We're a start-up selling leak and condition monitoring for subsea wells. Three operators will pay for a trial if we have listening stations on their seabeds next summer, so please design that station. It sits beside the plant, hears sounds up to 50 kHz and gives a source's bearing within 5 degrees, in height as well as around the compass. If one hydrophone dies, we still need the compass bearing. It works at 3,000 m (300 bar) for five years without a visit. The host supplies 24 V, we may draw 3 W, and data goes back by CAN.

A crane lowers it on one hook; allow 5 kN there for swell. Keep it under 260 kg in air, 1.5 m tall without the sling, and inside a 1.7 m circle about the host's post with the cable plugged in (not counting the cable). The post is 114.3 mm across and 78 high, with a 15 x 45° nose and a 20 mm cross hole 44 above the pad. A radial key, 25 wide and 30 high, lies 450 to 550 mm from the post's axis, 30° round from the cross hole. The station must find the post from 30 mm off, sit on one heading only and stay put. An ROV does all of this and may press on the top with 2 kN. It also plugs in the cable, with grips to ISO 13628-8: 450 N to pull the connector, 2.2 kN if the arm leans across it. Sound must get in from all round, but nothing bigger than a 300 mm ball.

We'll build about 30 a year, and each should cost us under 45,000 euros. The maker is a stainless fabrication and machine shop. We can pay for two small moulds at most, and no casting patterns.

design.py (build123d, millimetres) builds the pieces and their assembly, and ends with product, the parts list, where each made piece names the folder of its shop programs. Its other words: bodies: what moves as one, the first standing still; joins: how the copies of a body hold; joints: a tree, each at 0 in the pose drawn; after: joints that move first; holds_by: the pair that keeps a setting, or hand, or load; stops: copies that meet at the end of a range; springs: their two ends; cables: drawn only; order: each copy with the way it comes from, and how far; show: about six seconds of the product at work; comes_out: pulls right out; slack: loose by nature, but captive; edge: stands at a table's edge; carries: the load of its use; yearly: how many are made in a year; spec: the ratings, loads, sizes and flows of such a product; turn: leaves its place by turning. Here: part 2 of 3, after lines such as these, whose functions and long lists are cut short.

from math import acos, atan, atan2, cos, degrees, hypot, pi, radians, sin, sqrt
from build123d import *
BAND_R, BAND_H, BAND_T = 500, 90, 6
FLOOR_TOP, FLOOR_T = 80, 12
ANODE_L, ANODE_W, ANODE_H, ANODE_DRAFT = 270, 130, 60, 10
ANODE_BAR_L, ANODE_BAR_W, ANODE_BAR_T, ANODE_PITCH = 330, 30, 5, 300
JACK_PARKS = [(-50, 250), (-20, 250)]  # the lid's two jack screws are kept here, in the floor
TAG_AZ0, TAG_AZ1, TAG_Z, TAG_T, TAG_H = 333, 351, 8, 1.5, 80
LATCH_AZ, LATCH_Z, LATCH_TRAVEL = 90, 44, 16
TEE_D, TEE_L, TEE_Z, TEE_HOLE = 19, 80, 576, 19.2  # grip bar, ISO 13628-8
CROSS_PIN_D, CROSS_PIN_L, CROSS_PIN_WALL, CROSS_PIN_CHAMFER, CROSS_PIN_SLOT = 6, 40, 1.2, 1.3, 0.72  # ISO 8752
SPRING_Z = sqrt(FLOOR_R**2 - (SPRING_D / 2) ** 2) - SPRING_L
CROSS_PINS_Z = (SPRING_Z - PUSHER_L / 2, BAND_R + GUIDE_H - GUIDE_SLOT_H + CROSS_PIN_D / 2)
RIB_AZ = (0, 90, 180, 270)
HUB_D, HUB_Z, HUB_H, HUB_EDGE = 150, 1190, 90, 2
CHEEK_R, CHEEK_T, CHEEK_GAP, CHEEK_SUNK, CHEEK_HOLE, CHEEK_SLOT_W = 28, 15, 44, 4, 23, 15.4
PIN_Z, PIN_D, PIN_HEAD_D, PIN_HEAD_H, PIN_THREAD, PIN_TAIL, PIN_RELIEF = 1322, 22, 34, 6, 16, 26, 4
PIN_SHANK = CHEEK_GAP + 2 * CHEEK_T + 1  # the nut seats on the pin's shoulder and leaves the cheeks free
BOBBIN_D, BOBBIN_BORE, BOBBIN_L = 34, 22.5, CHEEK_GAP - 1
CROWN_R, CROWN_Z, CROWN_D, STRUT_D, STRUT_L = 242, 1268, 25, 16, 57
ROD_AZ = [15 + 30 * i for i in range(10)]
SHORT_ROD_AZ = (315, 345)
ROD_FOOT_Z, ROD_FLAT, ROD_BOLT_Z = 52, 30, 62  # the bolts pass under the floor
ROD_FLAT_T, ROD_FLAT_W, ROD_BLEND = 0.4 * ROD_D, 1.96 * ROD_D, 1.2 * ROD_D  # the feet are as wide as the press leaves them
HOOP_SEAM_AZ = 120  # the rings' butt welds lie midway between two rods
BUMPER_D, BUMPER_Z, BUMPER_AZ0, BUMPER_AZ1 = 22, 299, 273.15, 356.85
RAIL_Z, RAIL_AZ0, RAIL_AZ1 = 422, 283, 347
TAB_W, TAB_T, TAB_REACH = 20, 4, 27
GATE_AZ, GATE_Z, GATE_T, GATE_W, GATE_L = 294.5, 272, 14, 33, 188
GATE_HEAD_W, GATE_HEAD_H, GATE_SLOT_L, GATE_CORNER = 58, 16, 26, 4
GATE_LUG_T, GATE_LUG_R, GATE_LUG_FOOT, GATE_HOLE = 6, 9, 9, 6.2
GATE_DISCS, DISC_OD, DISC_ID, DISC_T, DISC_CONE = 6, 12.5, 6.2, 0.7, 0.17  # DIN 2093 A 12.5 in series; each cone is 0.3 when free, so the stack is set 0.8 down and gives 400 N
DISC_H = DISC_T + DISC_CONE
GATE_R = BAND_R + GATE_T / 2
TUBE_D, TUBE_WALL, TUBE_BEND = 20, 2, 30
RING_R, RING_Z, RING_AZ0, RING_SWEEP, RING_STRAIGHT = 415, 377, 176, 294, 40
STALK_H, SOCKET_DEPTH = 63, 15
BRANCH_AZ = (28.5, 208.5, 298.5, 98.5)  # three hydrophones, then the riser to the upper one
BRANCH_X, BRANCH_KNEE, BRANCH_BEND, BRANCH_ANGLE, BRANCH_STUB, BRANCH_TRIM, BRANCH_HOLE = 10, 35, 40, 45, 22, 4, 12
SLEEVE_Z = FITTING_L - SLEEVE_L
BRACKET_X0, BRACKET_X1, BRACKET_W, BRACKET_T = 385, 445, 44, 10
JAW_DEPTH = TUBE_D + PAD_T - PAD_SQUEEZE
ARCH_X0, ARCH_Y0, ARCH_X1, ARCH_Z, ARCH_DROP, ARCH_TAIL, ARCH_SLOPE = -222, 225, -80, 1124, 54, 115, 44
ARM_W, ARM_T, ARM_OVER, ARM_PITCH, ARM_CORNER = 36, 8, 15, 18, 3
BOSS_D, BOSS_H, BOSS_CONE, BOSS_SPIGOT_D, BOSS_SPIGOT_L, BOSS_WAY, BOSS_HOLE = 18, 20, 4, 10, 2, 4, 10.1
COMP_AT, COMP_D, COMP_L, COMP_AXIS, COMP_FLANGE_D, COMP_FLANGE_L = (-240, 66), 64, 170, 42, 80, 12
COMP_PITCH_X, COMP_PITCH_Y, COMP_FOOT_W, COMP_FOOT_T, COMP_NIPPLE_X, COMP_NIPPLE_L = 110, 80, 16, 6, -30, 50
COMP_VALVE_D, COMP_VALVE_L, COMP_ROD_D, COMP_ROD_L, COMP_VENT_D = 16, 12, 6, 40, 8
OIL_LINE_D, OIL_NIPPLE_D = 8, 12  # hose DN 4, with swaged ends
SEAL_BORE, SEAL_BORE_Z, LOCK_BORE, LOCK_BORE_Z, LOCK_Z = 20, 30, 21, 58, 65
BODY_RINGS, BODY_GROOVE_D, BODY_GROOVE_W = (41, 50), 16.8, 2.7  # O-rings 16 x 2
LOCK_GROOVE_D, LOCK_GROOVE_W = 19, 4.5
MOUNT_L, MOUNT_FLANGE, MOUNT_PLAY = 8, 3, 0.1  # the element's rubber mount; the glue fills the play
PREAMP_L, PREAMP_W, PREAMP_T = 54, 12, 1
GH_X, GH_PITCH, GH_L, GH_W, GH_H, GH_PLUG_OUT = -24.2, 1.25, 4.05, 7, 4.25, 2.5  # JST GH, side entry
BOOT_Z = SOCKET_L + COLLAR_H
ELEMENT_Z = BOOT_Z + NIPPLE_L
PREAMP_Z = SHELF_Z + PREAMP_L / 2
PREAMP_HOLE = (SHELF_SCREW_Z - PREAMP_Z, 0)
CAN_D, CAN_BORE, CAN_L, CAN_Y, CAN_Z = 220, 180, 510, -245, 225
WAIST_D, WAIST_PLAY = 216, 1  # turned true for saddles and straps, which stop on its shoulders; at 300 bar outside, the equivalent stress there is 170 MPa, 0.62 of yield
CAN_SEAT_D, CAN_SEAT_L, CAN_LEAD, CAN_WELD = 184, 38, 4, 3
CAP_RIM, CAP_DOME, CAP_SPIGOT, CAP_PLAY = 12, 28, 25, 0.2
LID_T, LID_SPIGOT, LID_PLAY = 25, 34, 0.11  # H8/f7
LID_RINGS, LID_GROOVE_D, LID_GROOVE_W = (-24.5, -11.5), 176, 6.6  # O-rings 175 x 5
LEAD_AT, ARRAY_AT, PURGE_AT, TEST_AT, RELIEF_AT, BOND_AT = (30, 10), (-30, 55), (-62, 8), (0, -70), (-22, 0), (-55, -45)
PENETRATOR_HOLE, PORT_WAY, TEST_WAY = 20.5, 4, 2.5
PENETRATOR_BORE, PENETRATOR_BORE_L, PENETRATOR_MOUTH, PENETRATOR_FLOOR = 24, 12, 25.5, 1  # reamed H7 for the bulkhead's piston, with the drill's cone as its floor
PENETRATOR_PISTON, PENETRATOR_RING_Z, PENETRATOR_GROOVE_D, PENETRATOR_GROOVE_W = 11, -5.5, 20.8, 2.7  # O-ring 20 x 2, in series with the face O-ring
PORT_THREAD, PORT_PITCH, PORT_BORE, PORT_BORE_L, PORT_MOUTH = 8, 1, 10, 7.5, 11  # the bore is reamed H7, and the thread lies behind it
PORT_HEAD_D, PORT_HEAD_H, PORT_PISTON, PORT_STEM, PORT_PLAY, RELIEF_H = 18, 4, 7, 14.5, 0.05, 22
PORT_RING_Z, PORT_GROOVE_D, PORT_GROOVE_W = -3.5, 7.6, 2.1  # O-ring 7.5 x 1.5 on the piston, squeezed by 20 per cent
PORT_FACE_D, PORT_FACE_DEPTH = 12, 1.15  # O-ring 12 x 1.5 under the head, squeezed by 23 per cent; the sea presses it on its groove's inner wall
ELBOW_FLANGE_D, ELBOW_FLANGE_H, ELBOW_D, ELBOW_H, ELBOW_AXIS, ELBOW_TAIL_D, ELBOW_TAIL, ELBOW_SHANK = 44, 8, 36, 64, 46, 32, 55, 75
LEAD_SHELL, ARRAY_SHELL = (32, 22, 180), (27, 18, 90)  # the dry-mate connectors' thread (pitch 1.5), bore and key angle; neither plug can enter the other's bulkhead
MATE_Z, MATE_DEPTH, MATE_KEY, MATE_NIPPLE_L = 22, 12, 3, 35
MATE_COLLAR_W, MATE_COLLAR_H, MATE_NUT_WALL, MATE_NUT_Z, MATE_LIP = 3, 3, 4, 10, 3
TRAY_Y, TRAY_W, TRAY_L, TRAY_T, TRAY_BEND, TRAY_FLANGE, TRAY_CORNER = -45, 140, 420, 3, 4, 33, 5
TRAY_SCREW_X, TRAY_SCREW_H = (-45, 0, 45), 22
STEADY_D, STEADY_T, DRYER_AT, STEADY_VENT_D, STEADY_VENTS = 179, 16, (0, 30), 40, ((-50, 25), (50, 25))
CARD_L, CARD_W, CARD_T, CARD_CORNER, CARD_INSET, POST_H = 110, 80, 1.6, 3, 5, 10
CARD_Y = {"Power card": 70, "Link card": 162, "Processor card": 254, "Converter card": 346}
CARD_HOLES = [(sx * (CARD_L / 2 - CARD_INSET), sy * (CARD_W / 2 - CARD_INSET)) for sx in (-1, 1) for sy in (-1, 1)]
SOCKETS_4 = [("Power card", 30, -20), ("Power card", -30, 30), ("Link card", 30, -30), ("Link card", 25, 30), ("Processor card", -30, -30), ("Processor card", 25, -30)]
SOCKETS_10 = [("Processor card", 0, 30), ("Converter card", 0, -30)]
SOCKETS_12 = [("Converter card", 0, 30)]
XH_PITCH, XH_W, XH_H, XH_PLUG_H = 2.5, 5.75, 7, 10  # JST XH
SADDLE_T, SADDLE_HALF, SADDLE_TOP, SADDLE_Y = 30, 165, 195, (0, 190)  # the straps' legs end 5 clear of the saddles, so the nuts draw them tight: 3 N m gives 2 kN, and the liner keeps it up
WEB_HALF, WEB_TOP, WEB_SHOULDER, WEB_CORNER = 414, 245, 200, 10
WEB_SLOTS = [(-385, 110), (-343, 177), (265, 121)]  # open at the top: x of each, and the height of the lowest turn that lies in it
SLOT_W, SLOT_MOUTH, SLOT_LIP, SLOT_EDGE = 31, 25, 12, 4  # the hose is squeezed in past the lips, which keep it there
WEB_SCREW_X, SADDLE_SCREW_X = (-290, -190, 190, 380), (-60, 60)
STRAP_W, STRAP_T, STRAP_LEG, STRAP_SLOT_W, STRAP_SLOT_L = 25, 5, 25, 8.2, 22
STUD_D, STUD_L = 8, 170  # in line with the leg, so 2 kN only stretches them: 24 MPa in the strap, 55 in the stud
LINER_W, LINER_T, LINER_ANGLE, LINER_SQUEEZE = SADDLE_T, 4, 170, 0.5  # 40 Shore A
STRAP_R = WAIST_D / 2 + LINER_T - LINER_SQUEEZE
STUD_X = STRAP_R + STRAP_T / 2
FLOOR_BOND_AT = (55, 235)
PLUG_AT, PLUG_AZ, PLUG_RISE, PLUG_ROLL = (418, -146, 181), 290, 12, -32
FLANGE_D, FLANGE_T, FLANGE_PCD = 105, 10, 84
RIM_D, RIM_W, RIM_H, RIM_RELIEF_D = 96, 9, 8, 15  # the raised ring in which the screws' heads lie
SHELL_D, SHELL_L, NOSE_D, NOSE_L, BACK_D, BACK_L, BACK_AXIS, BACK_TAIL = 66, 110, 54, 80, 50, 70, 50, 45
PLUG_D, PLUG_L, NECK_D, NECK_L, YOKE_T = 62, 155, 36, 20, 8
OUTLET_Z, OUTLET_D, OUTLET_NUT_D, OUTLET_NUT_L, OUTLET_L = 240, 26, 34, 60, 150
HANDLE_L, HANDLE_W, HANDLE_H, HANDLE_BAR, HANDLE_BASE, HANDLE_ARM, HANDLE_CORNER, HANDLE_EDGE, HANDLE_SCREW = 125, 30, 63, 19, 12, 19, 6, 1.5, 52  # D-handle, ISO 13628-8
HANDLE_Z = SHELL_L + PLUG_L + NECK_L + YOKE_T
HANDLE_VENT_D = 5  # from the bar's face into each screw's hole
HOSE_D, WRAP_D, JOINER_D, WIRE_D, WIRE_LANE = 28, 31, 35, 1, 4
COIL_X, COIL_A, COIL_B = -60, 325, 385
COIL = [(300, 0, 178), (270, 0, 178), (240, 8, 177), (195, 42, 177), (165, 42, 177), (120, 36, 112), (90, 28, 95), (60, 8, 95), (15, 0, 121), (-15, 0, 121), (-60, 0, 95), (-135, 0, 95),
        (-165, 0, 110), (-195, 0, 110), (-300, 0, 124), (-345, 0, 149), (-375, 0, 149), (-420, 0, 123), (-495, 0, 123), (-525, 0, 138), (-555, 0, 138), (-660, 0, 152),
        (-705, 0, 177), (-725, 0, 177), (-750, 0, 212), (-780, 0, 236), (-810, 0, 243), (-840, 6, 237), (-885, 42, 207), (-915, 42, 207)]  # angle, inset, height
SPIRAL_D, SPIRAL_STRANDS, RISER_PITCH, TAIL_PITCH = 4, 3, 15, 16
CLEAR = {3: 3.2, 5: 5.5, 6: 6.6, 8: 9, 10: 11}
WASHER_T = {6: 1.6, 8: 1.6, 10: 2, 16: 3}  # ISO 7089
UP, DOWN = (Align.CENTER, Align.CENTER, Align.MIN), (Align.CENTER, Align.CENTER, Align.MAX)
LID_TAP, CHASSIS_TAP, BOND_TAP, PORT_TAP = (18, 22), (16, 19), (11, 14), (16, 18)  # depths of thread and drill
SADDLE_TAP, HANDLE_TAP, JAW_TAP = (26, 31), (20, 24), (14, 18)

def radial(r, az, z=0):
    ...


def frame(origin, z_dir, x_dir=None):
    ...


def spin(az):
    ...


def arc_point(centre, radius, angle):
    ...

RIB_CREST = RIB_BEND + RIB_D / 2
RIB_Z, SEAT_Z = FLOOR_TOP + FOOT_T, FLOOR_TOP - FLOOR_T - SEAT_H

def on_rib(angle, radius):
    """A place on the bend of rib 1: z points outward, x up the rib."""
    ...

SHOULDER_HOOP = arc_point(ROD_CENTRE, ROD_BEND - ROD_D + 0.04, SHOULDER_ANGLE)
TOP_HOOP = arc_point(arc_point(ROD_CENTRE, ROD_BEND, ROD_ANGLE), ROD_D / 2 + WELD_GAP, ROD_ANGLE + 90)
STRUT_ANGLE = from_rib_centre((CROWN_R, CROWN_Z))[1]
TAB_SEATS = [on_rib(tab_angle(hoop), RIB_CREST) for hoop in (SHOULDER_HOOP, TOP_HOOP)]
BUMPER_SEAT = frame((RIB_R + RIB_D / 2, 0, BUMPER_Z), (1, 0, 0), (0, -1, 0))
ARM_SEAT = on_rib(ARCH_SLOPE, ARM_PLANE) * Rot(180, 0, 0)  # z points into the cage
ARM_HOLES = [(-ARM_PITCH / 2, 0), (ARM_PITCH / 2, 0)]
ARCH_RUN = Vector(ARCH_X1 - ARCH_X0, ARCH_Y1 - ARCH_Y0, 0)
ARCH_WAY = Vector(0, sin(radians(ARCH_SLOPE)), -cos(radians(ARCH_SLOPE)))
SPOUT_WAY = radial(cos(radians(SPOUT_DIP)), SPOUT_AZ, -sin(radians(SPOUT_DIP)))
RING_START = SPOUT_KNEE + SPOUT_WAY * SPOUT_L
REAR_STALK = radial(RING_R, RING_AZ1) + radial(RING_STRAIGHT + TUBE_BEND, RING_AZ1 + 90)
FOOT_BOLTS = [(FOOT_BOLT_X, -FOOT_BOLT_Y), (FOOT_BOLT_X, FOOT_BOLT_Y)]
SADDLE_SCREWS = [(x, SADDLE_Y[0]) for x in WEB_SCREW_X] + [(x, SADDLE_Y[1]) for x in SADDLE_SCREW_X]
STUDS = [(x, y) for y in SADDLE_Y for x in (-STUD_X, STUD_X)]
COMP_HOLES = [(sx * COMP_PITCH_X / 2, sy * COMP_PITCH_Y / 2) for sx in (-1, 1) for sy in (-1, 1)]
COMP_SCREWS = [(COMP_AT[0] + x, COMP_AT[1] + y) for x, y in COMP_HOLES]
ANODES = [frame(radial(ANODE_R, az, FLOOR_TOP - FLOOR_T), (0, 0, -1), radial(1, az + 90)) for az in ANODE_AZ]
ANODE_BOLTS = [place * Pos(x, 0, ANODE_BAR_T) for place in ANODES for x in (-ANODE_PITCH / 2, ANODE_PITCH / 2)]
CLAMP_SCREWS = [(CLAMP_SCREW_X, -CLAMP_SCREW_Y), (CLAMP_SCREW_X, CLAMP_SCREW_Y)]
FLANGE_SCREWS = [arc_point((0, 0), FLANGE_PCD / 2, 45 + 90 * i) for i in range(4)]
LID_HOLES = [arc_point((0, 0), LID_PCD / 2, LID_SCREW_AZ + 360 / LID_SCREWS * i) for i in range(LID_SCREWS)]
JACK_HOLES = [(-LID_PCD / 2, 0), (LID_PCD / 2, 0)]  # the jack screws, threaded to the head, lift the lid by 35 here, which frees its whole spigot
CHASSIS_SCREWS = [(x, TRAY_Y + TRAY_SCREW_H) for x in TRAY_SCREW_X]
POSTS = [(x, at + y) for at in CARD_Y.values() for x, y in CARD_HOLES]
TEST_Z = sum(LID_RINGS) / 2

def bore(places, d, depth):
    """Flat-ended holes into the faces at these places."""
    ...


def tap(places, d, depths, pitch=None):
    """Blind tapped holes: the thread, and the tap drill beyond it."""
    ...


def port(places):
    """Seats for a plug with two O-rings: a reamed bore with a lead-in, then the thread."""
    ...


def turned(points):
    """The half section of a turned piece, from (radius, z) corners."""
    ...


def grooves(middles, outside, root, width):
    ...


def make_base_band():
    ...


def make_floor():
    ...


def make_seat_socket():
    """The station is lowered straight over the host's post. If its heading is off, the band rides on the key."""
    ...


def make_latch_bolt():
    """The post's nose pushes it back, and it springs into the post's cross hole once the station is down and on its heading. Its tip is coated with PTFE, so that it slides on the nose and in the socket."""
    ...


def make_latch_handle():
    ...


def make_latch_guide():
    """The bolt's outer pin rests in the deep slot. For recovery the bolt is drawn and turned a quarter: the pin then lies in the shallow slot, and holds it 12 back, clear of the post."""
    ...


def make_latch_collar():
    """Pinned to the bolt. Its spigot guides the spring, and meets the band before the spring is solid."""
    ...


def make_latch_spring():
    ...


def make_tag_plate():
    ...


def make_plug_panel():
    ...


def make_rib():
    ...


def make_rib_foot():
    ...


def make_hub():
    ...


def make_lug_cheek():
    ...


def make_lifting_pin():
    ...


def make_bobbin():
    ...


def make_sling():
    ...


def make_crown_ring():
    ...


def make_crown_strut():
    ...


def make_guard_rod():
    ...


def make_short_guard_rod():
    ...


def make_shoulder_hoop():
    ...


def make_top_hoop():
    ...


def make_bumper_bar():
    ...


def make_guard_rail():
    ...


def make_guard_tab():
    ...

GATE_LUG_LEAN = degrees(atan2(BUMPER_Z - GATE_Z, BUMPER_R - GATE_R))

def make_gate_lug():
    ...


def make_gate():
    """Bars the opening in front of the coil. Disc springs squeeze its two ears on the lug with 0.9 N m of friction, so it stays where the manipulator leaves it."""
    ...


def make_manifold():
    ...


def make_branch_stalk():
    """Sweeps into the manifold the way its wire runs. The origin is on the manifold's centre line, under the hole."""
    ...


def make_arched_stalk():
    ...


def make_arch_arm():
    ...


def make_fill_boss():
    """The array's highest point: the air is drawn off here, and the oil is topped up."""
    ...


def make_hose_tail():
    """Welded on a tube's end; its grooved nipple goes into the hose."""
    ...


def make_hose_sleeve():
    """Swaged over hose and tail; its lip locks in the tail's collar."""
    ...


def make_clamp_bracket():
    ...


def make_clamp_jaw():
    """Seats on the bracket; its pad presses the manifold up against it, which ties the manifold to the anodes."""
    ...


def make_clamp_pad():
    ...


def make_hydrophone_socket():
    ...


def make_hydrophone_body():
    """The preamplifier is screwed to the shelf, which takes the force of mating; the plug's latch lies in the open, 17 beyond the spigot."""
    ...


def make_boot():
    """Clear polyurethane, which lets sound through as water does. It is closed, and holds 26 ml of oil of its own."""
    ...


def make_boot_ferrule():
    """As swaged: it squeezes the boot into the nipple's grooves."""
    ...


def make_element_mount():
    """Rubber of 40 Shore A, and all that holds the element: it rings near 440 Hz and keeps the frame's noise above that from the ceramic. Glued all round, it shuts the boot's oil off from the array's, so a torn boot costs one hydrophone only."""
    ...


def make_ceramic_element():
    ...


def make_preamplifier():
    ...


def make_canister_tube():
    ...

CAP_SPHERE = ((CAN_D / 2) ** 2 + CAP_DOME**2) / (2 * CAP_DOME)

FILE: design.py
def make_canister_cap():
    spigot = (CAN_SEAT_D - CAP_PLAY) / 2
    with BuildPart() as cap:
        with BuildSketch(Plane.XZ):
            with BuildLine():
                dome = RadiusArc((0, -CAP_RIM - CAP_DOME), (CAN_D / 2, -CAP_RIM), -CAP_SPHERE)
                Polyline(dome @ 1, (CAN_D / 2, -CAN_WELD), (CAN_D / 2 - CAN_WELD, 0), (spigot, 0), (spigot, CAP_SPIGOT - 1), (spigot - 1, CAP_SPIGOT), (0, CAP_SPIGOT), dome @ 0)
            make_face()
        revolve(axis=Axis.Z)
    return cap.part


def make_lid():
    spigot = CAN_SEAT_D - LID_PLAY
    with BuildPart() as lid:
        revolve(turned([(0, -LID_SPIGOT), (spigot / 2 - 1, -LID_SPIGOT), (spigot / 2, 3 - LID_SPIGOT), *grooves(LID_RINGS, spigot, LID_GROOVE_D, LID_GROOVE_W), (spigot / 2, 0),
                        (CAN_D / 2 - 1, 0), (CAN_D / 2, 1), (CAN_D / 2, LID_T - 1), (CAN_D / 2 - 1, LID_T), (0, LID_T)]), Axis.Z)
        bore([(*p, LID_T) for p in LID_HOLES], CLEAR[8], LID_T)
        bore([(*p, LID_T) for p in JACK_HOLES], 8, LID_T)
        entries = [(*LEAD_AT, LID_T), (*ARRAY_AT, LID_T)]
        bore(entries, PENETRATOR_HOLE, LID_T + LID_SPIGOT)
        bore(entries, PENETRATOR_BORE, PENETRATOR_BORE_L)
        with Locations(*entries):
            Cone(PENETRATOR_BORE / 2, PENETRATOR_MOUTH / 2, (PENETRATOR_MOUTH - PENETRATOR_BORE) / 2, align=DOWN, mode=Mode.SUBTRACT)
            with Locations((0, 0, -PENETRATOR_BORE_L)):
                Cone(PENETRATOR_HOLE / 2, PENETRATOR_BORE / 2, PENETRATOR_FLOOR, align=DOWN, mode=Mode.SUBTRACT)
        port([(*p, LID_T) for p in (PURGE_AT, TEST_AT, RELIEF_AT)])
        bore([(*PURGE_AT, LID_T), (*RELIEF_AT, LID_T)], PORT_WAY, LID_T + LID_SPIGOT)
        bore([(*TEST_AT, LID_T)], PORT_WAY, LID_T - TEST_Z + 2)  # the test port opens between the two O-rings
        bore([frame((0, -CAN_SEAT_D / 2, TEST_Z), (0, -1, 0))], TEST_WAY, CAN_SEAT_D / 2 + TEST_AT[1])
        tap([(*BOND_AT, LID_T)], 6, BOND_TAP)
        tap([frame((*p, -LID_SPIGOT), (0, 0, -1)) for p in CHASSIS_SCREWS], 5, CHASSIS_TAP)
    return lid.part


def make_chassis():
    """A tray with both ends turned up; it carries the cards' heat to the lid."""
    with BuildPart() as tray:
        with BuildSketch(Plane.YZ) as section:
            Polygon((0, TRAY_FLANGE), (0, -TRAY_T), (TRAY_L, -TRAY_T), (TRAY_L, TRAY_FLANGE), (TRAY_L - TRAY_T, TRAY_FLANGE), (TRAY_L - TRAY_T, 0), (TRAY_T, 0), (TRAY_T, TRAY_FLANGE), align=None)
            fillet(section.vertices().group_by(Axis.Y)[1], TRAY_BEND)
            fillet(section.vertices().group_by(Axis.Y)[0], TRAY_BEND + TRAY_T)
        extrude(amount=TRAY_W / 2, both=True)
        fillet(tray.edges().filter_by(Axis.Y).group_by(Axis.Z)[-1], TRAY_CORNER)
        bore([frame((x, 0, TRAY_SCREW_H), (0, -1, 0)) for x in TRAY_SCREW_X], CLEAR[5], TRAY_L)
        bore(POSTS, 3, TRAY_T)
    return tray.part


def make_chassis_steady():
    with BuildPart() as steady:
        Cylinder(STEADY_D / 2, STEADY_T, align=DOWN)
        chamfer(steady.edges().group_by(Axis.Z)[0], 1)
        bore(CHASSIS_SCREWS, 5, STEADY_T)
        bore([DRYER_AT], 8, STEADY_T)
        bore(STEADY_VENTS, STEADY_VENT_D, STEADY_T)
    return steady.part


def make_card():
    with BuildPart() as card:
        with BuildSketch():
            RectangleRounded(CARD_L, CARD_W, CARD_CORNER)
        extrude(amount=CARD_T)
        with Locations(*CARD_HOLES):
            Hole(CLEAR[3] / 2)
    return card.part


def make_power_card():
    return make_card()


def make_link_card():
    return make_card()


def make_processor_card():
    return make_card()


def make_converter_card():
    return make_card()


# ======================================================================== Cradle
def make_cradle(corners, screws, slots=()):
    """A saddle that keeps the frame from chafing the canister; the origin is on the canister's axis. The straps' studs pass through it and through the floor."""
    top = WEB_TOP - CAN_Z
    with BuildPart() as saddle:
        with BuildSketch(Plane.XY.offset(-SADDLE_T / 2)) as outline:
            Polygon(*((x, z - CAN_Z) for x, z in corners), align=None)
            fillet(outline.vertices().filter_by(lambda v: v.Y > FLOOR_TOP - CAN_Z + 1 and abs(v.X) < WEB_HALF), WEB_CORNER)
            Circle(WAIST_D / 2, mode=Mode.SUBTRACT)
            for x, lowest in slots:
                length = WEB_TOP - SLOT_LIP - lowest + HOSE_D / 2
                with Locations((x, top - SLOT_LIP - length / 2)):
                    SlotOverall(length, SLOT_W, rotation=90, mode=Mode.SUBTRACT)
                with Locations((x, top)):
                    Rectangle(SLOT_MOUTH, 2 * SLOT_LIP + SLOT_W, mode=Mode.SUBTRACT)
            if slots:
                fillet(outline.vertices().filter_by(lambda v: v.Y > top - 0.01 and abs(v.X) > WEB_SHOULDER + WEB_CORNER), SLOT_EDGE)
        extrude(amount=SADDLE_T)
        bore([frame((x, SADDLE_TOP - CAN_Z, 0), (0, 1, 0)) for x in (-STUD_X, STUD_X)], CLEAR[STUD_D], SADDLE_TOP - FLOOR_TOP)
        tap([frame((x, FLOOR_TOP - CAN_Z, 0), (0, -1, 0)) for x in screws], 10, SADDLE_TAP)
    return saddle.part


def make_cradle_web():
    wing = [(WEB_HALF, FLOOR_TOP), (WEB_HALF, WEB_TOP), (WEB_SHOULDER, WEB_TOP), (SADDLE_HALF + 5, SADDLE_TOP)]
    return make_cradle([*wing, *((-x, z) for x, z in reversed(wing))], WEB_SCREW_X, WEB_SLOTS)


def make_rear_saddle():
    return make_cradle([(-SADDLE_HALF, FLOOR_TOP), (SADDLE_HALF, FLOOR_TOP), (SADDLE_HALF, SADDLE_TOP), (-SADDLE_HALF, SADDLE_TOP)], SADDLE_SCREW_X)


def make_strap():
    """A flat U-bolt: a stud is welded into the slot in each leg."""
    with BuildPart() as strap:
        with BuildSketch():
            Circle(STRAP_R + STRAP_T)
            Circle(STRAP_R, mode=Mode.SUBTRACT)
            split(bisect_by=Plane.ZX)
            with GridLocations(2 * STUD_X, 0, 2, 1):
                Rectangle(STRAP_T, STRAP_LEG, align=(Align.CENTER, Align.MAX))
        extrude(amount=STRAP_W / 2, both=True)
        with Locations((0, -STRAP_LEG, 0)):
            Box(2 * (STUD_X + STRAP_T), STRAP_SLOT_L, STRAP_SLOT_W, align=(Align.CENTER, Align.MIN, Align.CENTER), mode=Mode.SUBTRACT)
    return strap.part


def make_strap_liner():
    with BuildPart() as liner:
        revolve(turned([(STRAP_R - LINER_T, -LINER_W / 2), (STRAP_R, -LINER_W / 2), (STRAP_R, LINER_W / 2), (STRAP_R - LINER_T, LINER_W / 2)]), Axis.Z, LINER_ANGLE)
    return liner.part


# ======================================================================== Connector
def make_receptacle():
    with BuildPart() as receptacle:
        revolve(turned([(0, -BACK_L), (BACK_D / 2 - 2, -BACK_L), (BACK_D / 2, 2 - BACK_L), (BACK_D / 2, 0), (FLANGE_D / 2, 0), (FLANGE_D / 2, FLANGE_T - 2), (FLANGE_D / 2 - 2, FLANGE_T), (SHELL_D / 2, FLANGE_T), (SHELL_D / 2, SHELL_L),
                        (NOSE_D / 2 + 2, SHELL_L), (NOSE_D / 2 + 0.1, SHELL_L - 5), (NOSE_D / 2 + 0.1, SHELL_L - NOSE_L - 2), (0, SHELL_L - NOSE_L - 2)]), Axis.Z)
        with Locations(frame((0, 0, -BACK_AXIS), (-1, 0, 0))):
            Cylinder(ELBOW_TAIL_D / 2, BACK_TAIL, align=UP)
        with Locations(spin(PLUG_ROLL) * Pos(0, NOSE_D / 2, SHELL_L)):  # keyway
            Box(8.4, 6.4, NOSE_L, align=DOWN, mode=Mode.SUBTRACT)
        rim, top = RIM_D / 2, FLANGE_T + RIM_H
        revolve(turned([(rim - RIM_W, FLANGE_T), (rim, FLANGE_T), (rim, top - 2), (rim - 2, top), (rim - RIM_W, top)]), Axis.Z)
        bore([(*p, top) for p in FLANGE_SCREWS], RIM_RELIEF_D, RIM_H)
        bore([(*p, FLANGE_T) for p in FLANGE_SCREWS], CLEAR[8], FLANGE_T)
    return receptacle.part


def make_plug():
    neck_z = SHELL_L + PLUG_L
    with BuildPart() as plug:
        revolve(turned([(0, SHELL_L - NOSE_L), (NOSE_D / 2 - 2, SHELL_L - NOSE_L), (NOSE_D / 2, SHELL_L - NOSE_L + 5), (NOSE_D / 2, SHELL_L), (PLUG_D / 2, SHELL_L), (PLUG_D / 2, neck_z - 3), (PLUG_D / 2 - 3, neck_z),
                        (NECK_D / 2, neck_z), (NECK_D / 2, neck_z + NECK_L), (0, neck_z + NECK_L)]), Axis.Z)
        with Locations((0, NOSE_D / 2, SHELL_L)):  # key
            Box(8, 5.6, NOSE_L - 10, align=DOWN)
        with BuildSketch(Plane.XY.offset(HANDLE_Z)):
            RectangleRounded(HANDLE_W, HANDLE_L - 2 * HANDLE_EDGE, 5)
        extrude(amount=-YOKE_T)
        bore([(0, y, HANDLE_Z) for y in (-HANDLE_SCREW, HANDLE_SCREW)], CLEAR[8], YOKE_T)
        with Locations(frame((0, 0, OUTLET_Z), (1, 0, 0))):
            Cylinder(OUTLET_NUT_D / 2, OUTLET_NUT_L, align=UP)
            Cylinder(OUTLET_D / 2, OUTLET_L, align=UP)
    return plug.part


def make_handle():
    with BuildPart() as handle:
        with BuildSketch(Plane.XY.offset(-HANDLE_W / 2)) as outline:
            Rectangle(HANDLE_L, HANDLE_H, align=(Align.CENTER, Align.MIN))
            with Locations((0, HANDLE_BASE)):
                Rectangle(HANDLE_L - 2 * HANDLE_ARM, HANDLE_H - HANDLE_BASE - HANDLE_BAR, align=(Align.CENTER, Align.MIN), mode=Mode.SUBTRACT)
            fillet(outline.vertices(), HANDLE_CORNER)
        extrude(amount=HANDLE_W)
        chamfer(handle.edges().filter_by(Plane.XY), HANDLE_EDGE)
        tap([frame((x, 0, 0), (0, -1, 0)) for x in (-HANDLE_SCREW, HANDLE_SCREW)], 8, HANDLE_TAP)
        bore([frame((x, HANDLE_H, 0), (0, 1, 0)) for x in (-HANDLE_SCREW, HANDLE_SCREW)], HANDLE_VENT_D, HANDLE_H)
    return handle.part


# ======================================================================== Standard parts
def make_penetrator(shell=LEAD_SHELL):
    """The fixed half of a dry-mate connector. Its glass-sealed contacts hold the full pressure, with or without the plug."""
    outside, inside, key_az = shell
    piston = (PENETRATOR_BORE - PORT_PLAY) / 2
    with BuildPart() as bulkhead:
        Cylinder(ELBOW_FLANGE_D / 2, ELBOW_FLANGE_H, align=UP)
        Cylinder(outside / 2, MATE_Z, align=UP)
        Cylinder(20 / 2, ELBOW_SHANK, align=DOWN)
        revolve(turned([(0, -PENETRATOR_PISTON), (piston - 0.5, -PENETRATOR_PISTON), (piston, 1.5 - PENETRATOR_PISTON),
                        *grooves([PENETRATOR_RING_Z], 2 * piston, PENETRATOR_GROOVE_D, PENETRATOR_GROOVE_W), (piston, 0), (0, 0)]), Axis.Z)
        bore([(0, 0, MATE_Z)], inside, MATE_DEPTH + 0.5)
        chamfer([*bulkhead.edges().group_by(Axis.Z)[0], *bulkhead.edges().group_by(Axis.Z)[-1]], 1)
        with Locations(spin(key_az) * Pos(inside / 2, 0, MATE_Z)):  # keyway
            Box(MATE_KEY + 0.4, MATE_KEY + 0.2, MATE_DEPTH, align=DOWN, mode=Mode.SUBTRACT)
        revolve(turned([(13.5, 0), (17.5, 0), (17.5, 2.3), (13.5, 2.3)]), Axis.Z, mode=Mode.SUBTRACT)  # face groove for an O-ring 28 x 3
    return bulkhead.part


def make_hose_plug(shell=LEAD_SHELL, oil_line=False):
    """The elbow on a hose's end, with its own seals; the oil goes in at its fill valve, and stays in when it is unplugged."""
    outside, inside, key_az = shell
    nose, collar, head = inside / 2 - 0.05, MATE_Z + MATE_COLLAR_H, MATE_Z + MATE_COLLAR_H + MATE_LIP + 1
    with BuildPart() as elbow:
        revolve(turned([(0, MATE_Z - MATE_DEPTH), (nose - 1, MATE_Z - MATE_DEPTH), (nose, MATE_Z - MATE_DEPTH + 1), (nose, MATE_Z), (inside / 2 + MATE_COLLAR_W, MATE_Z), (inside / 2 + MATE_COLLAR_W, collar), (nose, collar), (nose, head),
                        (ELBOW_D / 2, head), (ELBOW_D / 2, ELBOW_H - 1.5), (ELBOW_D / 2 - 1.5, ELBOW_H), (0, ELBOW_H)]), Axis.Z)
        with Locations(spin(key_az) * Pos(inside / 2, 0, MATE_Z)):  # key
            Box(MATE_KEY, MATE_KEY, MATE_DEPTH - 2, align=DOWN)
        with Locations(frame((0, 0, ELBOW_AXIS), (1, 0, 0))):
            Cylinder(ELBOW_TAIL_D / 2, ELBOW_TAIL, align=UP)
        if oil_line:
            with Locations(frame((0, 0, ELBOW_AXIS), (0, -1, 0))):
                Cylinder(OIL_NIPPLE_D / 2, MATE_NIPPLE_L, align=UP)
        with BuildSketch(Plane.XY.offset(ELBOW_H)):  # fill valve's cap
            RegularPolygon(10 / 2, 6, major_radius=False)
        extrude(amount=3)
    return elbow.part


def make_plug_nut(shell=LEAD_SHELL):
    outside, inside, key_az = shell
    collar, r = MATE_Z + MATE_COLLAR_H, outside / 2 + MATE_NUT_WALL
    with BuildPart() as nut:
        revolve(turned([(outside / 2, MATE_NUT_Z), (r, MATE_NUT_Z), (r, collar + MATE_LIP - 1), (r - 1, collar + MATE_LIP), (inside / 2 + 0.1, collar + MATE_LIP), (inside / 2 + 0.1, collar), (outside / 2, collar)]), Axis.Z)
    return nut.part


def make_compensator():
    """A spring behind a rolling diaphragm keeps the array's oil above the sea's pressure. The sea enters at one end, where a rod shows the level; the relief valve is at the other."""
    with BuildPart() as compensator:
        with Locations(frame((0, 0, COMP_AXIS), (1, 0, 0))):
            Cylinder(COMP_D / 2, COMP_L)
            chamfer(compensator.edges().filter_by(GeomType.CIRCLE), 2)
            Cylinder(COMP_FLANGE_D / 2, COMP_FLANGE_L)
            Cylinder(COMP_ROD_D / 2, COMP_L / 2 + COMP_ROD_L, align=UP)
            Cylinder(COMP_VALVE_D / 2, COMP_L / 2 + COMP_VALVE_L, align=DOWN)
        bore([frame((COMP_L / 2, *arc_point((0, COMP_AXIS), COMP_D / 3, az)), (1, 0, 0)) for az in range(0, 360, 90)], COMP_VENT_D, COMP_VENT_D)
        with Locations(frame((COMP_NIPPLE_X, 0, COMP_AXIS), (0, 1, 0))):
            Cylinder(OIL_NIPPLE_D / 2, COMP_NIPPLE_L, align=UP)
        with GridLocations(COMP_PITCH_X, 0, 2, 1):  # feet
            Box(COMP_FOOT_W, COMP_PITCH_Y + COMP_FOOT_W, COMP_FOOT_T, align=UP)
            Box(COMP_FOOT_W, COMP_D / 2, COMP_AXIS, align=UP)
        bore([(*p, COMP_FOOT_T) for p in COMP_HOLES], CLEAR[6], COMP_FOOT_T)
    return compensator.part


def make_cross_pin():
    with BuildPart() as pin:
        Cylinder(CROSS_PIN_D / 2, CROSS_PIN_L)
        chamfer(pin.edges().filter_by(GeomType.CIRCLE), CROSS_PIN_CHAMFER, CROSS_PIN_WALL / 2)
        Hole(CROSS_PIN_D / 2 - CROSS_PIN_WALL)
        Box(CROSS_PIN_SLOT, CROSS_PIN_D, CROSS_PIN_L, align=(Align.CENTER, Align.MAX, Align.CENTER), mode=Mode.SUBTRACT)
    return pin.part


def make_stud():
    with BuildPart() as stud:
        Cylinder(STUD_D / 2, STUD_L, align=DOWN)
        chamfer(stud.edges().filter_by(GeomType.CIRCLE), 0.6)
    return stud.part


def make_anode():
    """Cast round a flat bar, which is bolted to bare steel."""
    with BuildPart() as anode:
        with BuildSketch():
            Rectangle(ANODE_L, ANODE_W)
        extrude(amount=ANODE_H, taper=ANODE_DRAFT)
        Box(ANODE_BAR_L, ANODE_BAR_W, ANODE_BAR_T, align=UP)
        with GridLocations(ANODE_PITCH, 0, 2, 1):
            Hole(CLEAR[8] / 2)
    return anode.part


def make_o_ring(inside, cord):
    with BuildPart() as ring:
        Torus((inside + cord) / 2, cord / 2)
    return ring.part


def make_screw(d, length, head_d, head_h, key, hexagon=False):
    with BuildPart() as screw:
        Cylinder(d / 2, length, align=DOWN)
        chamfer(screw.edges().group_by(Axis.Z)[0], min(0.6, 0.12 * d))
        with BuildSketch():
            RegularPolygon(key / 2, 6, major_radius=False) if hexagon else Circle(head_d / 2)
        extrude(amount=head_h)
        if not hexagon:
            chamfer(screw.edges().group_by(Axis.Z)[-1], 0.08 * d)
            with BuildSketch(Plane.XY.offset(head_h)):
                RegularPolygon(key / 2, 6, major_radius=False)
            extrude(amount=-0.55 * head_h, mode=Mode.SUBTRACT)
    return screw.part


def make_cap_screw(d, length):
    head_d, key = {3: (5.5, 2.5), 4: (7, 3), 5: (8.5, 4), 6: (10, 5), 8: (13, 6), 10: (16, 8)}[d]
    return make_screw(d, length, head_d, d, key)


def make_hex_bolt(d, length):
    head_h, key = {6: (4, 10), 8: (5.3, 13), 10: (6.4, 16)}[d]
    return make_screw(d, length, None, head_h, key, hexagon=True)


def make_nut(d, key, height, collar=0):
    with BuildPart() as nut:
        with BuildSketch():
            RegularPolygon(key / 2, 6, major_radius=False)
        extrude(amount=height)
        if collar:
            Cylinder(0.47 * key, height + collar, align=UP)
        Hole(d / 2)
    return nut.part


def make_washer(inside, outside, thickness):
    with BuildPart() as washer:
        Cylinder(outside / 2, thickness, align=UP)
        Hole(inside / 2)
    return washer.part


def make_disc_spring():
    with BuildPart() as disc:
        revolve(turned([(DISC_ID / 2, 0), (DISC_OD / 2, DISC_CONE), (DISC_OD / 2, DISC_H), (DISC_ID / 2, DISC_T)]), Axis.Z)
    return disc.part


def port_fitting_section(height):
    """Thread, piston with its O-ring groove, and a head with a second groove beneath."""
    core, piston, face, r = PORT_THREAD / 2, (PORT_BORE - PORT_PLAY) / 2, PORT_FACE_D / 2, PORT_HEAD_D / 2
    return turned([(0, -PORT_STEM), (core - 0.5, -PORT_STEM), (core, 0.5 - PORT_STEM), (core, -PORT_PISTON), (piston - 0.5, -PORT_PISTON), (piston, 1 - PORT_PISTON), *grooves([PORT_RING_Z], 2 * piston, PORT_GROOVE_D, PORT_GROOVE_W),
                   (piston, 0), (face, 0), (face, PORT_FACE_DEPTH), (face + PORT_GROOVE_W, PORT_FACE_DEPTH), (face + PORT_GROOVE_W, 0), (r, 0), (r, height - 0.5), (r - 0.5, height), (0, height)])


def make_port_plug():
    with BuildPart() as plug:
        revolve(port_fitting_section(PORT_HEAD_H), Axis.Z)
        with BuildSketch(Plane.XY.offset(PORT_HEAD_H)):
            RegularPolygon(5 / 2, 6, major_radius=False)
        extrude(amount=-PORT_HEAD_H, mode=Mode.SUBTRACT)
    return plug.part


def make_relief_valve():
    """The sea shuts its poppet; a canister that has leaked blows off through the side holes as it is raised."""
    with BuildPart() as valve:
        revolve(port_fitting_section(RELIEF_H), Axis.Z)
        with BuildSketch(Plane.XY.offset(RELIEF_H)):
            RegularPolygon(6 / 2, 6, major_radius=False)
        extrude(amount=-4, mode=Mode.SUBTRACT)
        bore([frame(radial(PORT_HEAD_D / 2, az, RELIEF_H / 2), radial(1, az)) for az in range(0, 360, 90)], 3, 3)
    return valve.part


def make_sensor_socket():
    with BuildPart() as socket:
        Box(GH_L, GH_W, GH_H, align=UP)
        with Locations((-1, 0, GH_H / 2)):
            Box(GH_L, GH_W - 1.9, GH_H - 1.2, mode=Mode.SUBTRACT)
    return socket.part


def make_sensor_plug():
    with BuildPart() as plug:
        with Locations((GH_L / 2 - 1, 0, GH_H / 2)):
            Box(GH_L - 1 + GH_PLUG_OUT, GH_W - 2, GH_H - 1.3, align=(Align.MAX, Align.CENTER, Align.CENTER))
        with Locations((-GH_L / 2, 0, GH_H / 2)):  # latch
            Box(GH_PLUG_OUT, 2.5, GH_H / 2, align=(Align.MAX, Align.CENTER, Align.MIN))
    return plug.part


def make_card_post():
    with BuildPart() as post:
        with BuildSketch():
            RegularPolygon(5.5 / 2, 6, major_radius=False)
        extrude(amount=POST_H)
        Cylinder(3 / 2, 6, align=DOWN)
        bore([(0, 0, POST_H)], 3, 6)
    return post.part


def make_card_socket(ways):
    length = (ways - 1) * XH_PITCH + 4.9
    with BuildPart() as socket:
        Box(length, XH_W, XH_H, align=UP)
        with Locations((0, 0, XH_H)):
            Box(length - 1.5, XH_W - 1.5, 5, align=DOWN, mode=Mode.SUBTRACT)
        with Locations((0, XH_W / 2, XH_H)):  # key slot
            Box(2.2, 2, 4, align=DOWN, mode=Mode.SUBTRACT)
    return socket.part


def make_card_plug(ways):
    length = (ways - 1) * XH_PITCH + 4.9
    with BuildPart() as plug:
        with Locations((0, 0, XH_PLUG_H)):
            Box(length - 1.6, XH_W - 1.6, XH_PLUG_H - XH_H + 5, align=DOWN)
            Box(length, XH_W, 1, align=DOWN)
        with Locations((0, XH_W / 2 - 0.5, XH_PLUG_H)):  # key
            Box(2, 1, XH_PLUG_H - XH_H + 3.5, align=DOWN)
    return plug.part


def make_desiccator():
    with BuildPart() as dryer:
        Cylinder(30 / 2, 24, align=UP)
        chamfer(dryer.edges().group_by(Axis.Z)[-1], 2)
        Cylinder(8 / 2, STEADY_T, align=DOWN)
    return dryer.part


LUG_T, LUG_L, LUG_AXIS = 1.5, 24, 2.75


def make_bond_lug():
    with BuildPart() as lug:
        with BuildSketch():
            Circle(5.5)
            Rectangle(15, 5, align=(Align.MIN, Align.CENTER))
        extrude(amount=LUG_T)
        Hole(6.4 / 2)
        with Locations(frame((LUG_L, 0, LUG_AXIS + 0.1), (1, 0, 0))):
            Cylinder(LUG_AXIS, 11, align=DOWN)
    return lug.part


# ======================================================================== Places
CAN = frame((0, CAN_Y, CAN_Z), (0, 1, 0), (-1, 0, 0))
LID = CAN * Pos(0, 0, CAN_L)
TRAY = LID * frame((0, TRAY_Y, -LID_SPIGOT), (0, 1, 0), (1, 0, 0))
STEADY = LID * Pos(0, 0, -LID_SPIGOT - TRAY_L)
CARD = {name: TRAY * Pos(0, y, POST_H) for name, y in CARD_Y.items()}
CARD_SOCKET_4, CARD_SOCKET_10, CARD_SOCKET_12 = ([CARD[card] * Pos(x, y, CARD_T) for card, x, y in sockets] for sockets in (SOCKETS_4, SOCKETS_10, SOCKETS_12))
ELBOWS = [LID * Pos(*p, LID_T) for p in (LEAD_AT, ARRAY_AT)]
SADDLES = [frame((0, y, CAN_Z), (0, -1, 0), (1, 0, 0)) for y in SADDLE_Y]
BRANCHES = [Pos(radial(RING_R, az, RING_Z)) * spin(az + 90) for az in BRANCH_AZ]
ARCH = Pos(ARCH_X0, ARCH_Y0, ARCH_Z)

ARM = spin(RIB_AZ[1]) * ARM_SEAT
BOSS = ARCH * Pos(ARCH_RUN / 2 + (0, 0, TUBE_D / 2))
STALK_TOP = Pos(BRANCH_X, 0, STALK_H - SOCKET_DEPTH)
HYDROPHONES = [*(branch * STALK_TOP for branch in BRANCHES[:3]), Pos(REAR_STALK + (0, 0, RING_Z + STALK_H - SOCKET_DEPTH)), ARCH * Pos(0, 0, SOCKET_DEPTH - ARCH_DROP) * Rot(180, 0, 0)]
FITTINGS = [frame(RING_START - SPOUT_WAY * SOCKET_DEPTH + (0, 0, RING_Z), SPOUT_WAY), BRANCHES[3] * STALK_TOP, ARCH * frame(ARCH_RUN + ARCH_WAY * (ARCH_TAIL - SOCKET_DEPTH), ARCH_WAY)]
PORTS = [LID * Pos(*PURGE_AT, LID_T), LID * Pos(*TEST_AT, LID_T), BOSS * Pos(0, 0, BOSS_H)]
RELIEF = LID * Pos(*RELIEF_AT, LID_T)
PREAMPS = [place * frame((0, -PREAMP_T / 2, PREAMP_Z), (0, 1, 0), (0, 0, 1)) for place in HYDROPHONES]
SENSOR_SOCKETS = [place * Pos(GH_X, 0, PREAMP_T) for place in PREAMPS]
BONDS = [LID * Pos(*BOND_AT, LID_T) * spin(-90), Pos(*FLOOR_BOND_AT, FLOOR_TOP) * spin(90)]
TABS = [*(spin(az) * seat for seat in TAB_SEATS for az in RIB_AZ), BUMPER_SEAT, spin(RIB_AZ[3]) * BUMPER_SEAT * spin(180)]
PIN = frame((0, -CHEEK_GAP / 2 - CHEEK_T, PIN_Z), (0, 1, 0), (-1, 0, 0))
GATE = frame(radial(GATE_R, GATE_AZ, GATE_Z), radial(1, GATE_AZ), radial(1, GATE_AZ + 90))
GATE_AXIS = radial(1, GATE_AZ - 90)
GATE_EARS = [GATE * frame((side * GATE_HEAD_W / 2, 0, 0), (side, 0, 0)) for side in (1, -1)]
DISCS = [GATE_EARS[1] * Pos(0, 0, WASHER_T[6] + DISC_H * (i + i % 2)) * Rot(180 * (i % 2), 0, 0) for i in range(GATE_DISCS)]
PLUG_WAY = radial(cos(radians(PLUG_RISE)), PLUG_AZ, sin(radians(PLUG_RISE)))
PANEL = frame(PLUG_AT, PLUG_WAY, radial(1, PLUG_AZ + 90))
PLUG = PANEL * spin(PLUG_ROLL)
CLAMP_Z = RING_Z + TUBE_D / 2
COMPENSATOR = Pos(*COMP_AT, FLOOR_TOP)
LATCH_WAY, LATCH_SIDE = radial(1, LATCH_AZ), radial(1, LATCH_AZ + 90)
LATCH = frame((0, 0, LATCH_Z), LATCH_WAY, LATCH_SIDE)
STUD_SEATS = [frame((*p, FLOOR_TOP - FLOOR_T), (0, 0, -1)) for p in STUDS]

if __name__ == "__main__":
    rib, foot, cheek, strut, rod, short_rod, tab = make_rib(), make_rib_foot(), make_lug_cheek(), make_crown_strut(), make_guard_rod(), make_short_guard_rod(), make_guard_tab()
    branch, sleeve, bracket, jaw, strap, liner = make_branch_stalk(), make_hose_sleeve(), make_clamp_bracket(), make_clamp_jaw(), make_strap(), make_strap_liner()
    socket, body, boot, ferrule, element, preamplifier = make_hydrophone_socket(), make_hydrophone_body(), make_boot(), make_boot_ferrule(), make_ceramic_element(), make_preamplifier()
    mount, sensor_socket, sensor_plug = make_element_mount(), make_sensor_socket(), make_sensor_plug()
    port_plug, post, bond_lug, cross_pin = make_port_plug(), make_card_post(), make_bond_lug(), make_cross_pin()
    stud, stud_washer, stud_nut = make_stud(), make_washer(8.4, 16, WASHER_T[8]), make_nut(8, 13, 6.8, 2.4)
    anode, disc, port_ring, port_face_ring = make_anode(), make_disc_spring(), make_o_ring(7.5, 1.5), make_o_ring(PORT_FACE_D, 1.5)
    socket_4, plug_4, socket_10, plug_10 = make_card_socket(4), make_card_plug(4), make_card_socket(10), make_card_plug(10)
    lid_ring, body_ring, face_ring, piston_ring, penetrator_nut = make_o_ring(175, 5), make_o_ring(16, 2), make_o_ring(28, 3), make_o_ring(20, 2), make_nut(20, 30, 10)
    foot_bolt, rod_bolt, anode_bolt, jack_screw = make_hex_bolt(10, 25), make_hex_bolt(6, 12), make_hex_bolt(8, 16), make_hex_bolt(8, 60)
    foot_washer, m6_washer, tail, pad = make_washer(10.5, 20, WASHER_T[10]), make_washer(6.4, 12, WASHER_T[6]), make_hose_tail(), make_clamp_pad()
    m3x6, m4x6, m5x16, m6x10, m6x12, m6x16, m6x20, m8x25, m8x40, m10x35 = (
        make_cap_screw(*size) for size in ((3, 6), (4, 6), (5, 16), (6, 10), (6, 12), (6, 16), (6, 20), (8, 25), (8, 40), (10, 35)))
    assembly = Compound(children=[
        make_base_band(),  # Base band-1
        Pos(0, 0, FLOOR_TOP - FLOOR_T) * make_floor(),  # Floor-1
        Pos(0, 0, SEAT_Z) * spin(LATCH_AZ) * make_seat_socket(),  # Seat socket-1
        LATCH * Pos(0, 0, BAND_R) * make_latch_guide(),  # Latch guide-1
        LATCH * make_latch_bolt(),  # Latch bolt-1
        LATCH * frame((0, 0, TEE_Z), (1, 0, 0)) * make_latch_handle(),  # Latch handle-1
        LATCH * Pos(0, 0, SPRING_Z) * make_latch_collar(),  # Latch collar-1
        LATCH * Pos(0, 0, SPRING_Z) * make_latch_spring(),  # Latch spring-1
        *[LATCH * frame((0, 0, z), (1, 0, 0), (0, 1, 0)) * cross_pin for z in CROSS_PINS_Z],  # Latch pin
        Pos(0, 0, TAG_Z) * spin(TAG_AZ0) * make_tag_plate(),  # Tag plate-1
        PANEL * make_plug_panel(),  # Plug panel-1
        *[place * anode for place in ANODES],  # Anode
        *[place * anode_bolt for place in ANODE_BOLTS],  # Anode bolt
        *[Pos(*p, FLOOR_TOP) * jack_screw for p in JACK_PARKS],  # Jack screw
        *[spin(az) * rib for az in RIB_AZ],  # Rib
        *[Pos(0, 0, FLOOR_TOP) * spin(az) * foot for az in RIB_AZ],  # Rib foot
        *[spin(az) * Pos(*p, RIB_Z) * foot_washer for az in RIB_AZ for p in FOOT_BOLTS],  # Foot washer
        *[spin(az) * Pos(*p, RIB_Z + WASHER_T[10]) * foot_bolt for az in RIB_AZ for p in FOOT_BOLTS],  # Foot bolt
        Pos(0, 0, HUB_Z) * make_hub(),  # Hub-1
        *[PIN * Pos(0, 0, z) * cheek for z in (0, CHEEK_T + CHEEK_GAP)],  # Lug cheek
        PIN * make_lifting_pin(),  # Lifting pin-1
        PIN * Pos(0, 0, CHEEK_T + (CHEEK_GAP - BOBBIN_L) / 2) * make_bobbin(),  # Bobbin-1
        PIN * Pos(0, 0, PIN_SHANK) * make_washer(17, 30, WASHER_T[16]),  # Pin washer-1
        PIN * Pos(0, 0, PIN_SHANK + WASHER_T[16]) * make_nut(16, 24, 14.8, 4.8),  # Pin nut-1
        Pos(0, 0, PIN_Z) * make_sling(),  # Sling-1
        *[spin(az) * on_rib(STRUT_ANGLE, RIB_CREST + 0.1) * strut for az in RIB_AZ],  # Crown strut
        Pos(0, 0, CROWN_Z) * spin(HOOP_SEAM_AZ) * make_crown_ring(),  # Crown ring-1
        *[spin(az) * rod for az in ROD_AZ],  # Guard rod
        *[spin(az) * short_rod for az in SHORT_ROD_AZ],  # Short guard rod
        Pos(0, 0, SHOULDER_HOOP[1]) * spin(HOOP_SEAM_AZ) * make_shoulder_hoop(),  # Shoulder hoop-1
        Pos(0, 0, TOP_HOOP[1]) * spin(HOOP_SEAM_AZ) * make_top_hoop(),  # Top hoop-1
        Pos(0, 0, BUMPER_Z) * spin(BUMPER_AZ0) * make_bumper_bar(),  # Bumper bar-1
        Pos(0, 0, RAIL_Z) * spin(RAIL_AZ0) * make_guard_rail(),  # Guard rail-1
        *[place * tab for place in TABS],  # Guard tab
        *[place * Pos(0, 0, TAB_T) * m6_washer for place in TABS],  # Tab washer
        *[place * Pos(0, 0, TAB_T + WASHER_T[6]) * m6x12 for place in TABS],  # Tab screw
        *[frame(radial(BAND_R + ROD_FLAT_T, az, ROD_BOLT_Z), radial(1, az), (0, 0, 1)) * rod_bolt for az in ROD_AZ],  # Rod bolt
        frame(GATE.position - GATE_AXIS * GATE_LUG_T / 2, GATE_AXIS, radial(1, GATE_AZ)) * spin(GATE_LUG_LEAN) * make_gate_lug(),  # Gate lug-1
        GATE * make_gate(),  # Gate-1
        *[ear * m6_washer for ear in GATE_EARS],  # Gate washer
        GATE_EARS[0] * Pos(0, 0, WASHER_T[6]) * make_cap_screw(6, 80),  # Gate bolt-1
        *[place * disc for place in DISCS],  # Gate spring
        GATE_EARS[1] * Pos(0, 0, WASHER_T[6] + GATE_DISCS * DISC_H) * make_nut(6, 10, 5.2, 1.8),  # Gate nut-1
        Pos(0, 0, RING_Z) * make_manifold(),  # Manifold-1
        *[place * branch for place in BRANCHES],  # Branch stalk
        ARCH * make_arched_stalk(),  # Arched stalk-1
        ARM * make_arch_arm(),  # Arch arm-1
        *[ARM * Pos(*p, ARM_T) * m6x16 for p in ARM_HOLES],  # Arm screw
        BOSS * make_fill_boss(),  # Fill boss-1
        *[place * tail for place in FITTINGS],  # Hose tail
        *[place * Pos(0, 0, SLEEVE_Z) * sleeve for place in FITTINGS],  # Hose sleeve
        *[spin(az) * Pos(0, 0, CLAMP_Z) * bracket for az in RIB_AZ],  # Clamp bracket
        *[spin(az) * Pos(0, 0, CLAMP_Z) * jaw for az in RIB_AZ],  # Clamp jaw
        *[spin(az) * Pos(RING_R, 0, CLAMP_Z - JAW_DEPTH) * pad for az in RIB_AZ],  # Clamp pad
        *[spin(az) * Pos(*p, CLAMP_Z + BRACKET_T) * m6x20 for az in RIB_AZ for p in CLAMP_SCREWS],  # Clamp screw
        *[place * socket for place in HYDROPHONES],  # Hydrophone socket
        *[place * body for place in HYDROPHONES],  # Hydrophone body
        *[place * Pos(0, 0, z) * body_ring for place in HYDROPHONES for z in BODY_RINGS],  # Body O-ring
        *[place * frame((LOCK_GROOVE_D / 2 + 6, 0, LOCK_Z), (1, 0, 0)) * m4x6 for place in HYDROPHONES],  # Lock screw
        *[place * Pos(0, 0, ELEMENT_Z) * mount for place in HYDROPHONES],  # Element mount
        *[place * Pos(0, 0, ELEMENT_Z + MOUNT_FLANGE) * element for place in HYDROPHONES],  # Ceramic element
        *[place * preamplifier for place in PREAMPS],  # Preamplifier
        *[place * Pos(*PREAMP_HOLE, PREAMP_T) * m3x6 for place in PREAMPS],  # Preamplifier screw
        *[place * sensor_socket for place in SENSOR_SOCKETS],  # Sensor socket
        *[place * sensor_plug for place in SENSOR_SOCKETS],  # Sensor plug
        *[place * Pos(0, 0, BOOT_Z) * boot for place in HYDROPHONES],  # Boot
        *[place * Pos(0, 0, BOOT_Z) * ferrule for place in HYDROPHONES],  # Boot ferrule
        COMPENSATOR * make_compensator(),  # Compensator-1
        *[Pos(*p, FLOOR_TOP + COMP_FOOT_T) * m6x16 for p in COMP_SCREWS],  # Compensator screw
        CAN * make_canister_tube(),  # Canister tube-1
        CAN * make_canister_cap(),  # Canister cap-1
        LID * make_lid(),  # Lid-1
        *[LID * Pos(0, 0, z) * lid_ring for z in LID_RINGS],  # Lid O-ring
        *[LID * Pos(*p, LID_T) * m8x40 for p in LID_HOLES],  # Lid screw
        ELBOWS[0] * make_penetrator(),  # Penetrator-1
        ELBOWS[1] * make_penetrator(ARRAY_SHELL),  # Array penetrator-1
        *[place * Pos(0, 0, 1.15) * face_ring for place in ELBOWS],  # Penetrator O-ring
        *[place * Pos(0, 0, PENETRATOR_RING_Z) * piston_ring for place in ELBOWS],  # Penetrator piston O-ring
        *[place * Pos(0, 0, -LID_T - LID_SPIGOT) * Rot(180, 0, 0) * penetrator_nut for place in ELBOWS],  # Penetrator nut
        ELBOWS[0] * make_hose_plug(),  # Hose plug-1
        ELBOWS[1] * make_hose_plug(ARRAY_SHELL, oil_line=True),  # Array plug-1
        ELBOWS[0] * make_plug_nut(),  # Plug nut-1
        ELBOWS[1] * make_plug_nut(ARRAY_SHELL),  # Array nut-1
        *[place * port_plug for place in PORTS],  # Port plug
        RELIEF * make_relief_valve(),  # Relief valve-1
        *[place * Pos(0, 0, PORT_RING_Z) * port_ring for place in (*PORTS, RELIEF)],  # Port O-ring
        *[place * Pos(0, 0, PORT_FACE_DEPTH / 2) * port_face_ring for place in (*PORTS, RELIEF)],  # Port face O-ring
        TRAY * make_chassis(),  # Chassis-1
        STEADY * make_chassis_steady(),  # Chassis steady-1
        *[TRAY * frame((x, y, TRAY_SCREW_H), (0, way, 0)) * m5x16 for y, way in ((TRAY_T, 1), (TRAY_L - TRAY_T, -1)) for x in TRAY_SCREW_X],  # Chassis screw
        STEADY * Pos(*DRYER_AT) * make_desiccator(),  # Desiccator-1
        *[TRAY * Pos(*p) * post for p in POSTS],  # Card post
        CARD["Power card"] * make_power_card(),  # Power card-1
        CARD["Link card"] * make_link_card(),  # Link card-1
        CARD["Processor card"] * make_processor_card(),  # Processor card-1
        CARD["Converter card"] * make_converter_card(),  # Converter card-1
        *[TRAY * Pos(*p, POST_H + CARD_T) * m3x6 for p in POSTS],  # Card screw
        *[place * socket_4 for place in CARD_SOCKET_4],  # Small socket
        *[place * plug_4 for place in CARD_SOCKET_4],  # Small plug
        *[place * socket_10 for place in CARD_SOCKET_10],  # Wide socket
        *[place * plug_10 for place in CARD_SOCKET_10],  # Wide plug
        CARD_SOCKET_12[0] * make_card_socket(12),  # Channel socket-1
        CARD_SOCKET_12[0] * make_card_plug(12),  # Channel plug-1
        SADDLES[0] * make_cradle_web(),  # Cradle web-1
        SADDLES[1] * make_rear_saddle(),  # Rear saddle-1
        *[frame((*p, FLOOR_TOP - FLOOR_T), (0, 0, -1)) * m10x35 for p in SADDLE_SCREWS],  # Saddle screw
        *[place * spin(90 - LINER_ANGLE / 2) * liner for place in SADDLES],  # Strap liner
        *[place * strap for place in SADDLES],  # Strap
        *[Pos(*p, CAN_Z - STRAP_LEG + STRAP_SLOT_L) * stud for p in STUDS],  # Strap stud
        *[place * stud_washer for place in STUD_SEATS],  # Strap washer
        *[place * Pos(0, 0, WASHER_T[8]) * stud_nut for place in STUD_SEATS],  # Strap nut
        *[place * bond_lug for place in BONDS],  # Bond lug
        *[place * Pos(0, 0, LUG_T) * m6x10 for place in BONDS],  # Bond screw
        PANEL * make_receptacle(),  # Receptacle-1
        *[PANEL * Pos(*p, FLANGE_T) * m8x25 for p in FLANGE_SCREWS],  # Receptacle screw
        PLUG * make_plug(),  # Plug-1
        PLUG * frame((0, 0, HANDLE_Z), (1, 0, 0), (0, 1, 0)) * make_handle(),  # Handle-1
        *[PLUG * frame((0, y, HANDLE_Z - YOKE_T), (0, 0, -1)) * m8x25 for y in (-HANDLE_SCREW, HANDLE_SCREW)],  # Handle screw
    ])


# ======================================================================== Cables
def point(place, at=(0, 0, 0)):
    return (place * Pos(*at)).position


def way(place, along=(0, 0, 1)):
    return (point(place, along) - point(place)).normalized()


def stop(place, at, along):
    return point(place, at), way(place, along)


def cable(d, finish, stops, body="cage"):
    return {"d": d, "finish": finish, "through": [[body, [round(v, 2) for v in Vector(p)], [round(v, 4) for v in Vector(t).normalized()]] for p, t in stops]}


def core(stops, d, index, count):
    """One of several cores that lie side by side along the same way."""
    aside = arc_point((0, 0), 0.6 * d, 360 * index / count)
    return [(Plane(origin=p, z_dir=t).from_local_coords((*aside, 0)), t) for p, t in stops]


def cores(d, colours, stops):
    return [cable(d, f"{colour} plastic", core(stops, d, i, len(colours))) for i, colour in enumerate(colours)]


def coil_point(angle):
    (a0, *low), (a1, *high) = next((p, q) for p, q in zip(COIL, COIL[1:]) if angle >= q[0] or q is COIL[-1])
    inset, z = (u + (v - u) * (angle - a0) / (a1 - a0) for u, v in zip(low, high))
    return Vector(COIL_X + (COIL_A - inset) * cos(radians(angle)), (COIL_B - inset) * sin(radians(angle)), z)


def coil(start, end, step=15):
    return [(coil_point(a), coil_point(a - 5) - coil_point(a + 5)) for a in range(start, end - 1, -step)]


def spiral(stops, d, pitch):
    """A spiral guard, wound on a hose of that diameter."""
    line = Edge.make_spline([p for p, t in stops], [t.normalized() for p, t in stops], parameters=[(p - stops[0][0]).length for p, t in stops], scale=False)
    quarters, strands = round(4 * line.length / pitch), []
    for strand in range(SPIRAL_STRANDS):
        turn = 360 * strand * 0.9 * SPIRAL_D / pitch
        along = [(line @ (i / quarters), line % (i / quarters)) for i in range(1, quarters)]
        spokes = [t.cross(PLUG_WAY).normalized().rotate(Axis((0, 0, 0), t), turn + 90 * i) for i, (p, t) in enumerate(along)]
        strands.append(cable(SPIRAL_D, "black plastic", [(p + out * d / 2, t * pitch + t.cross(out) * pi * d) for (p, t), out in zip(along, spokes)]))
    return strands
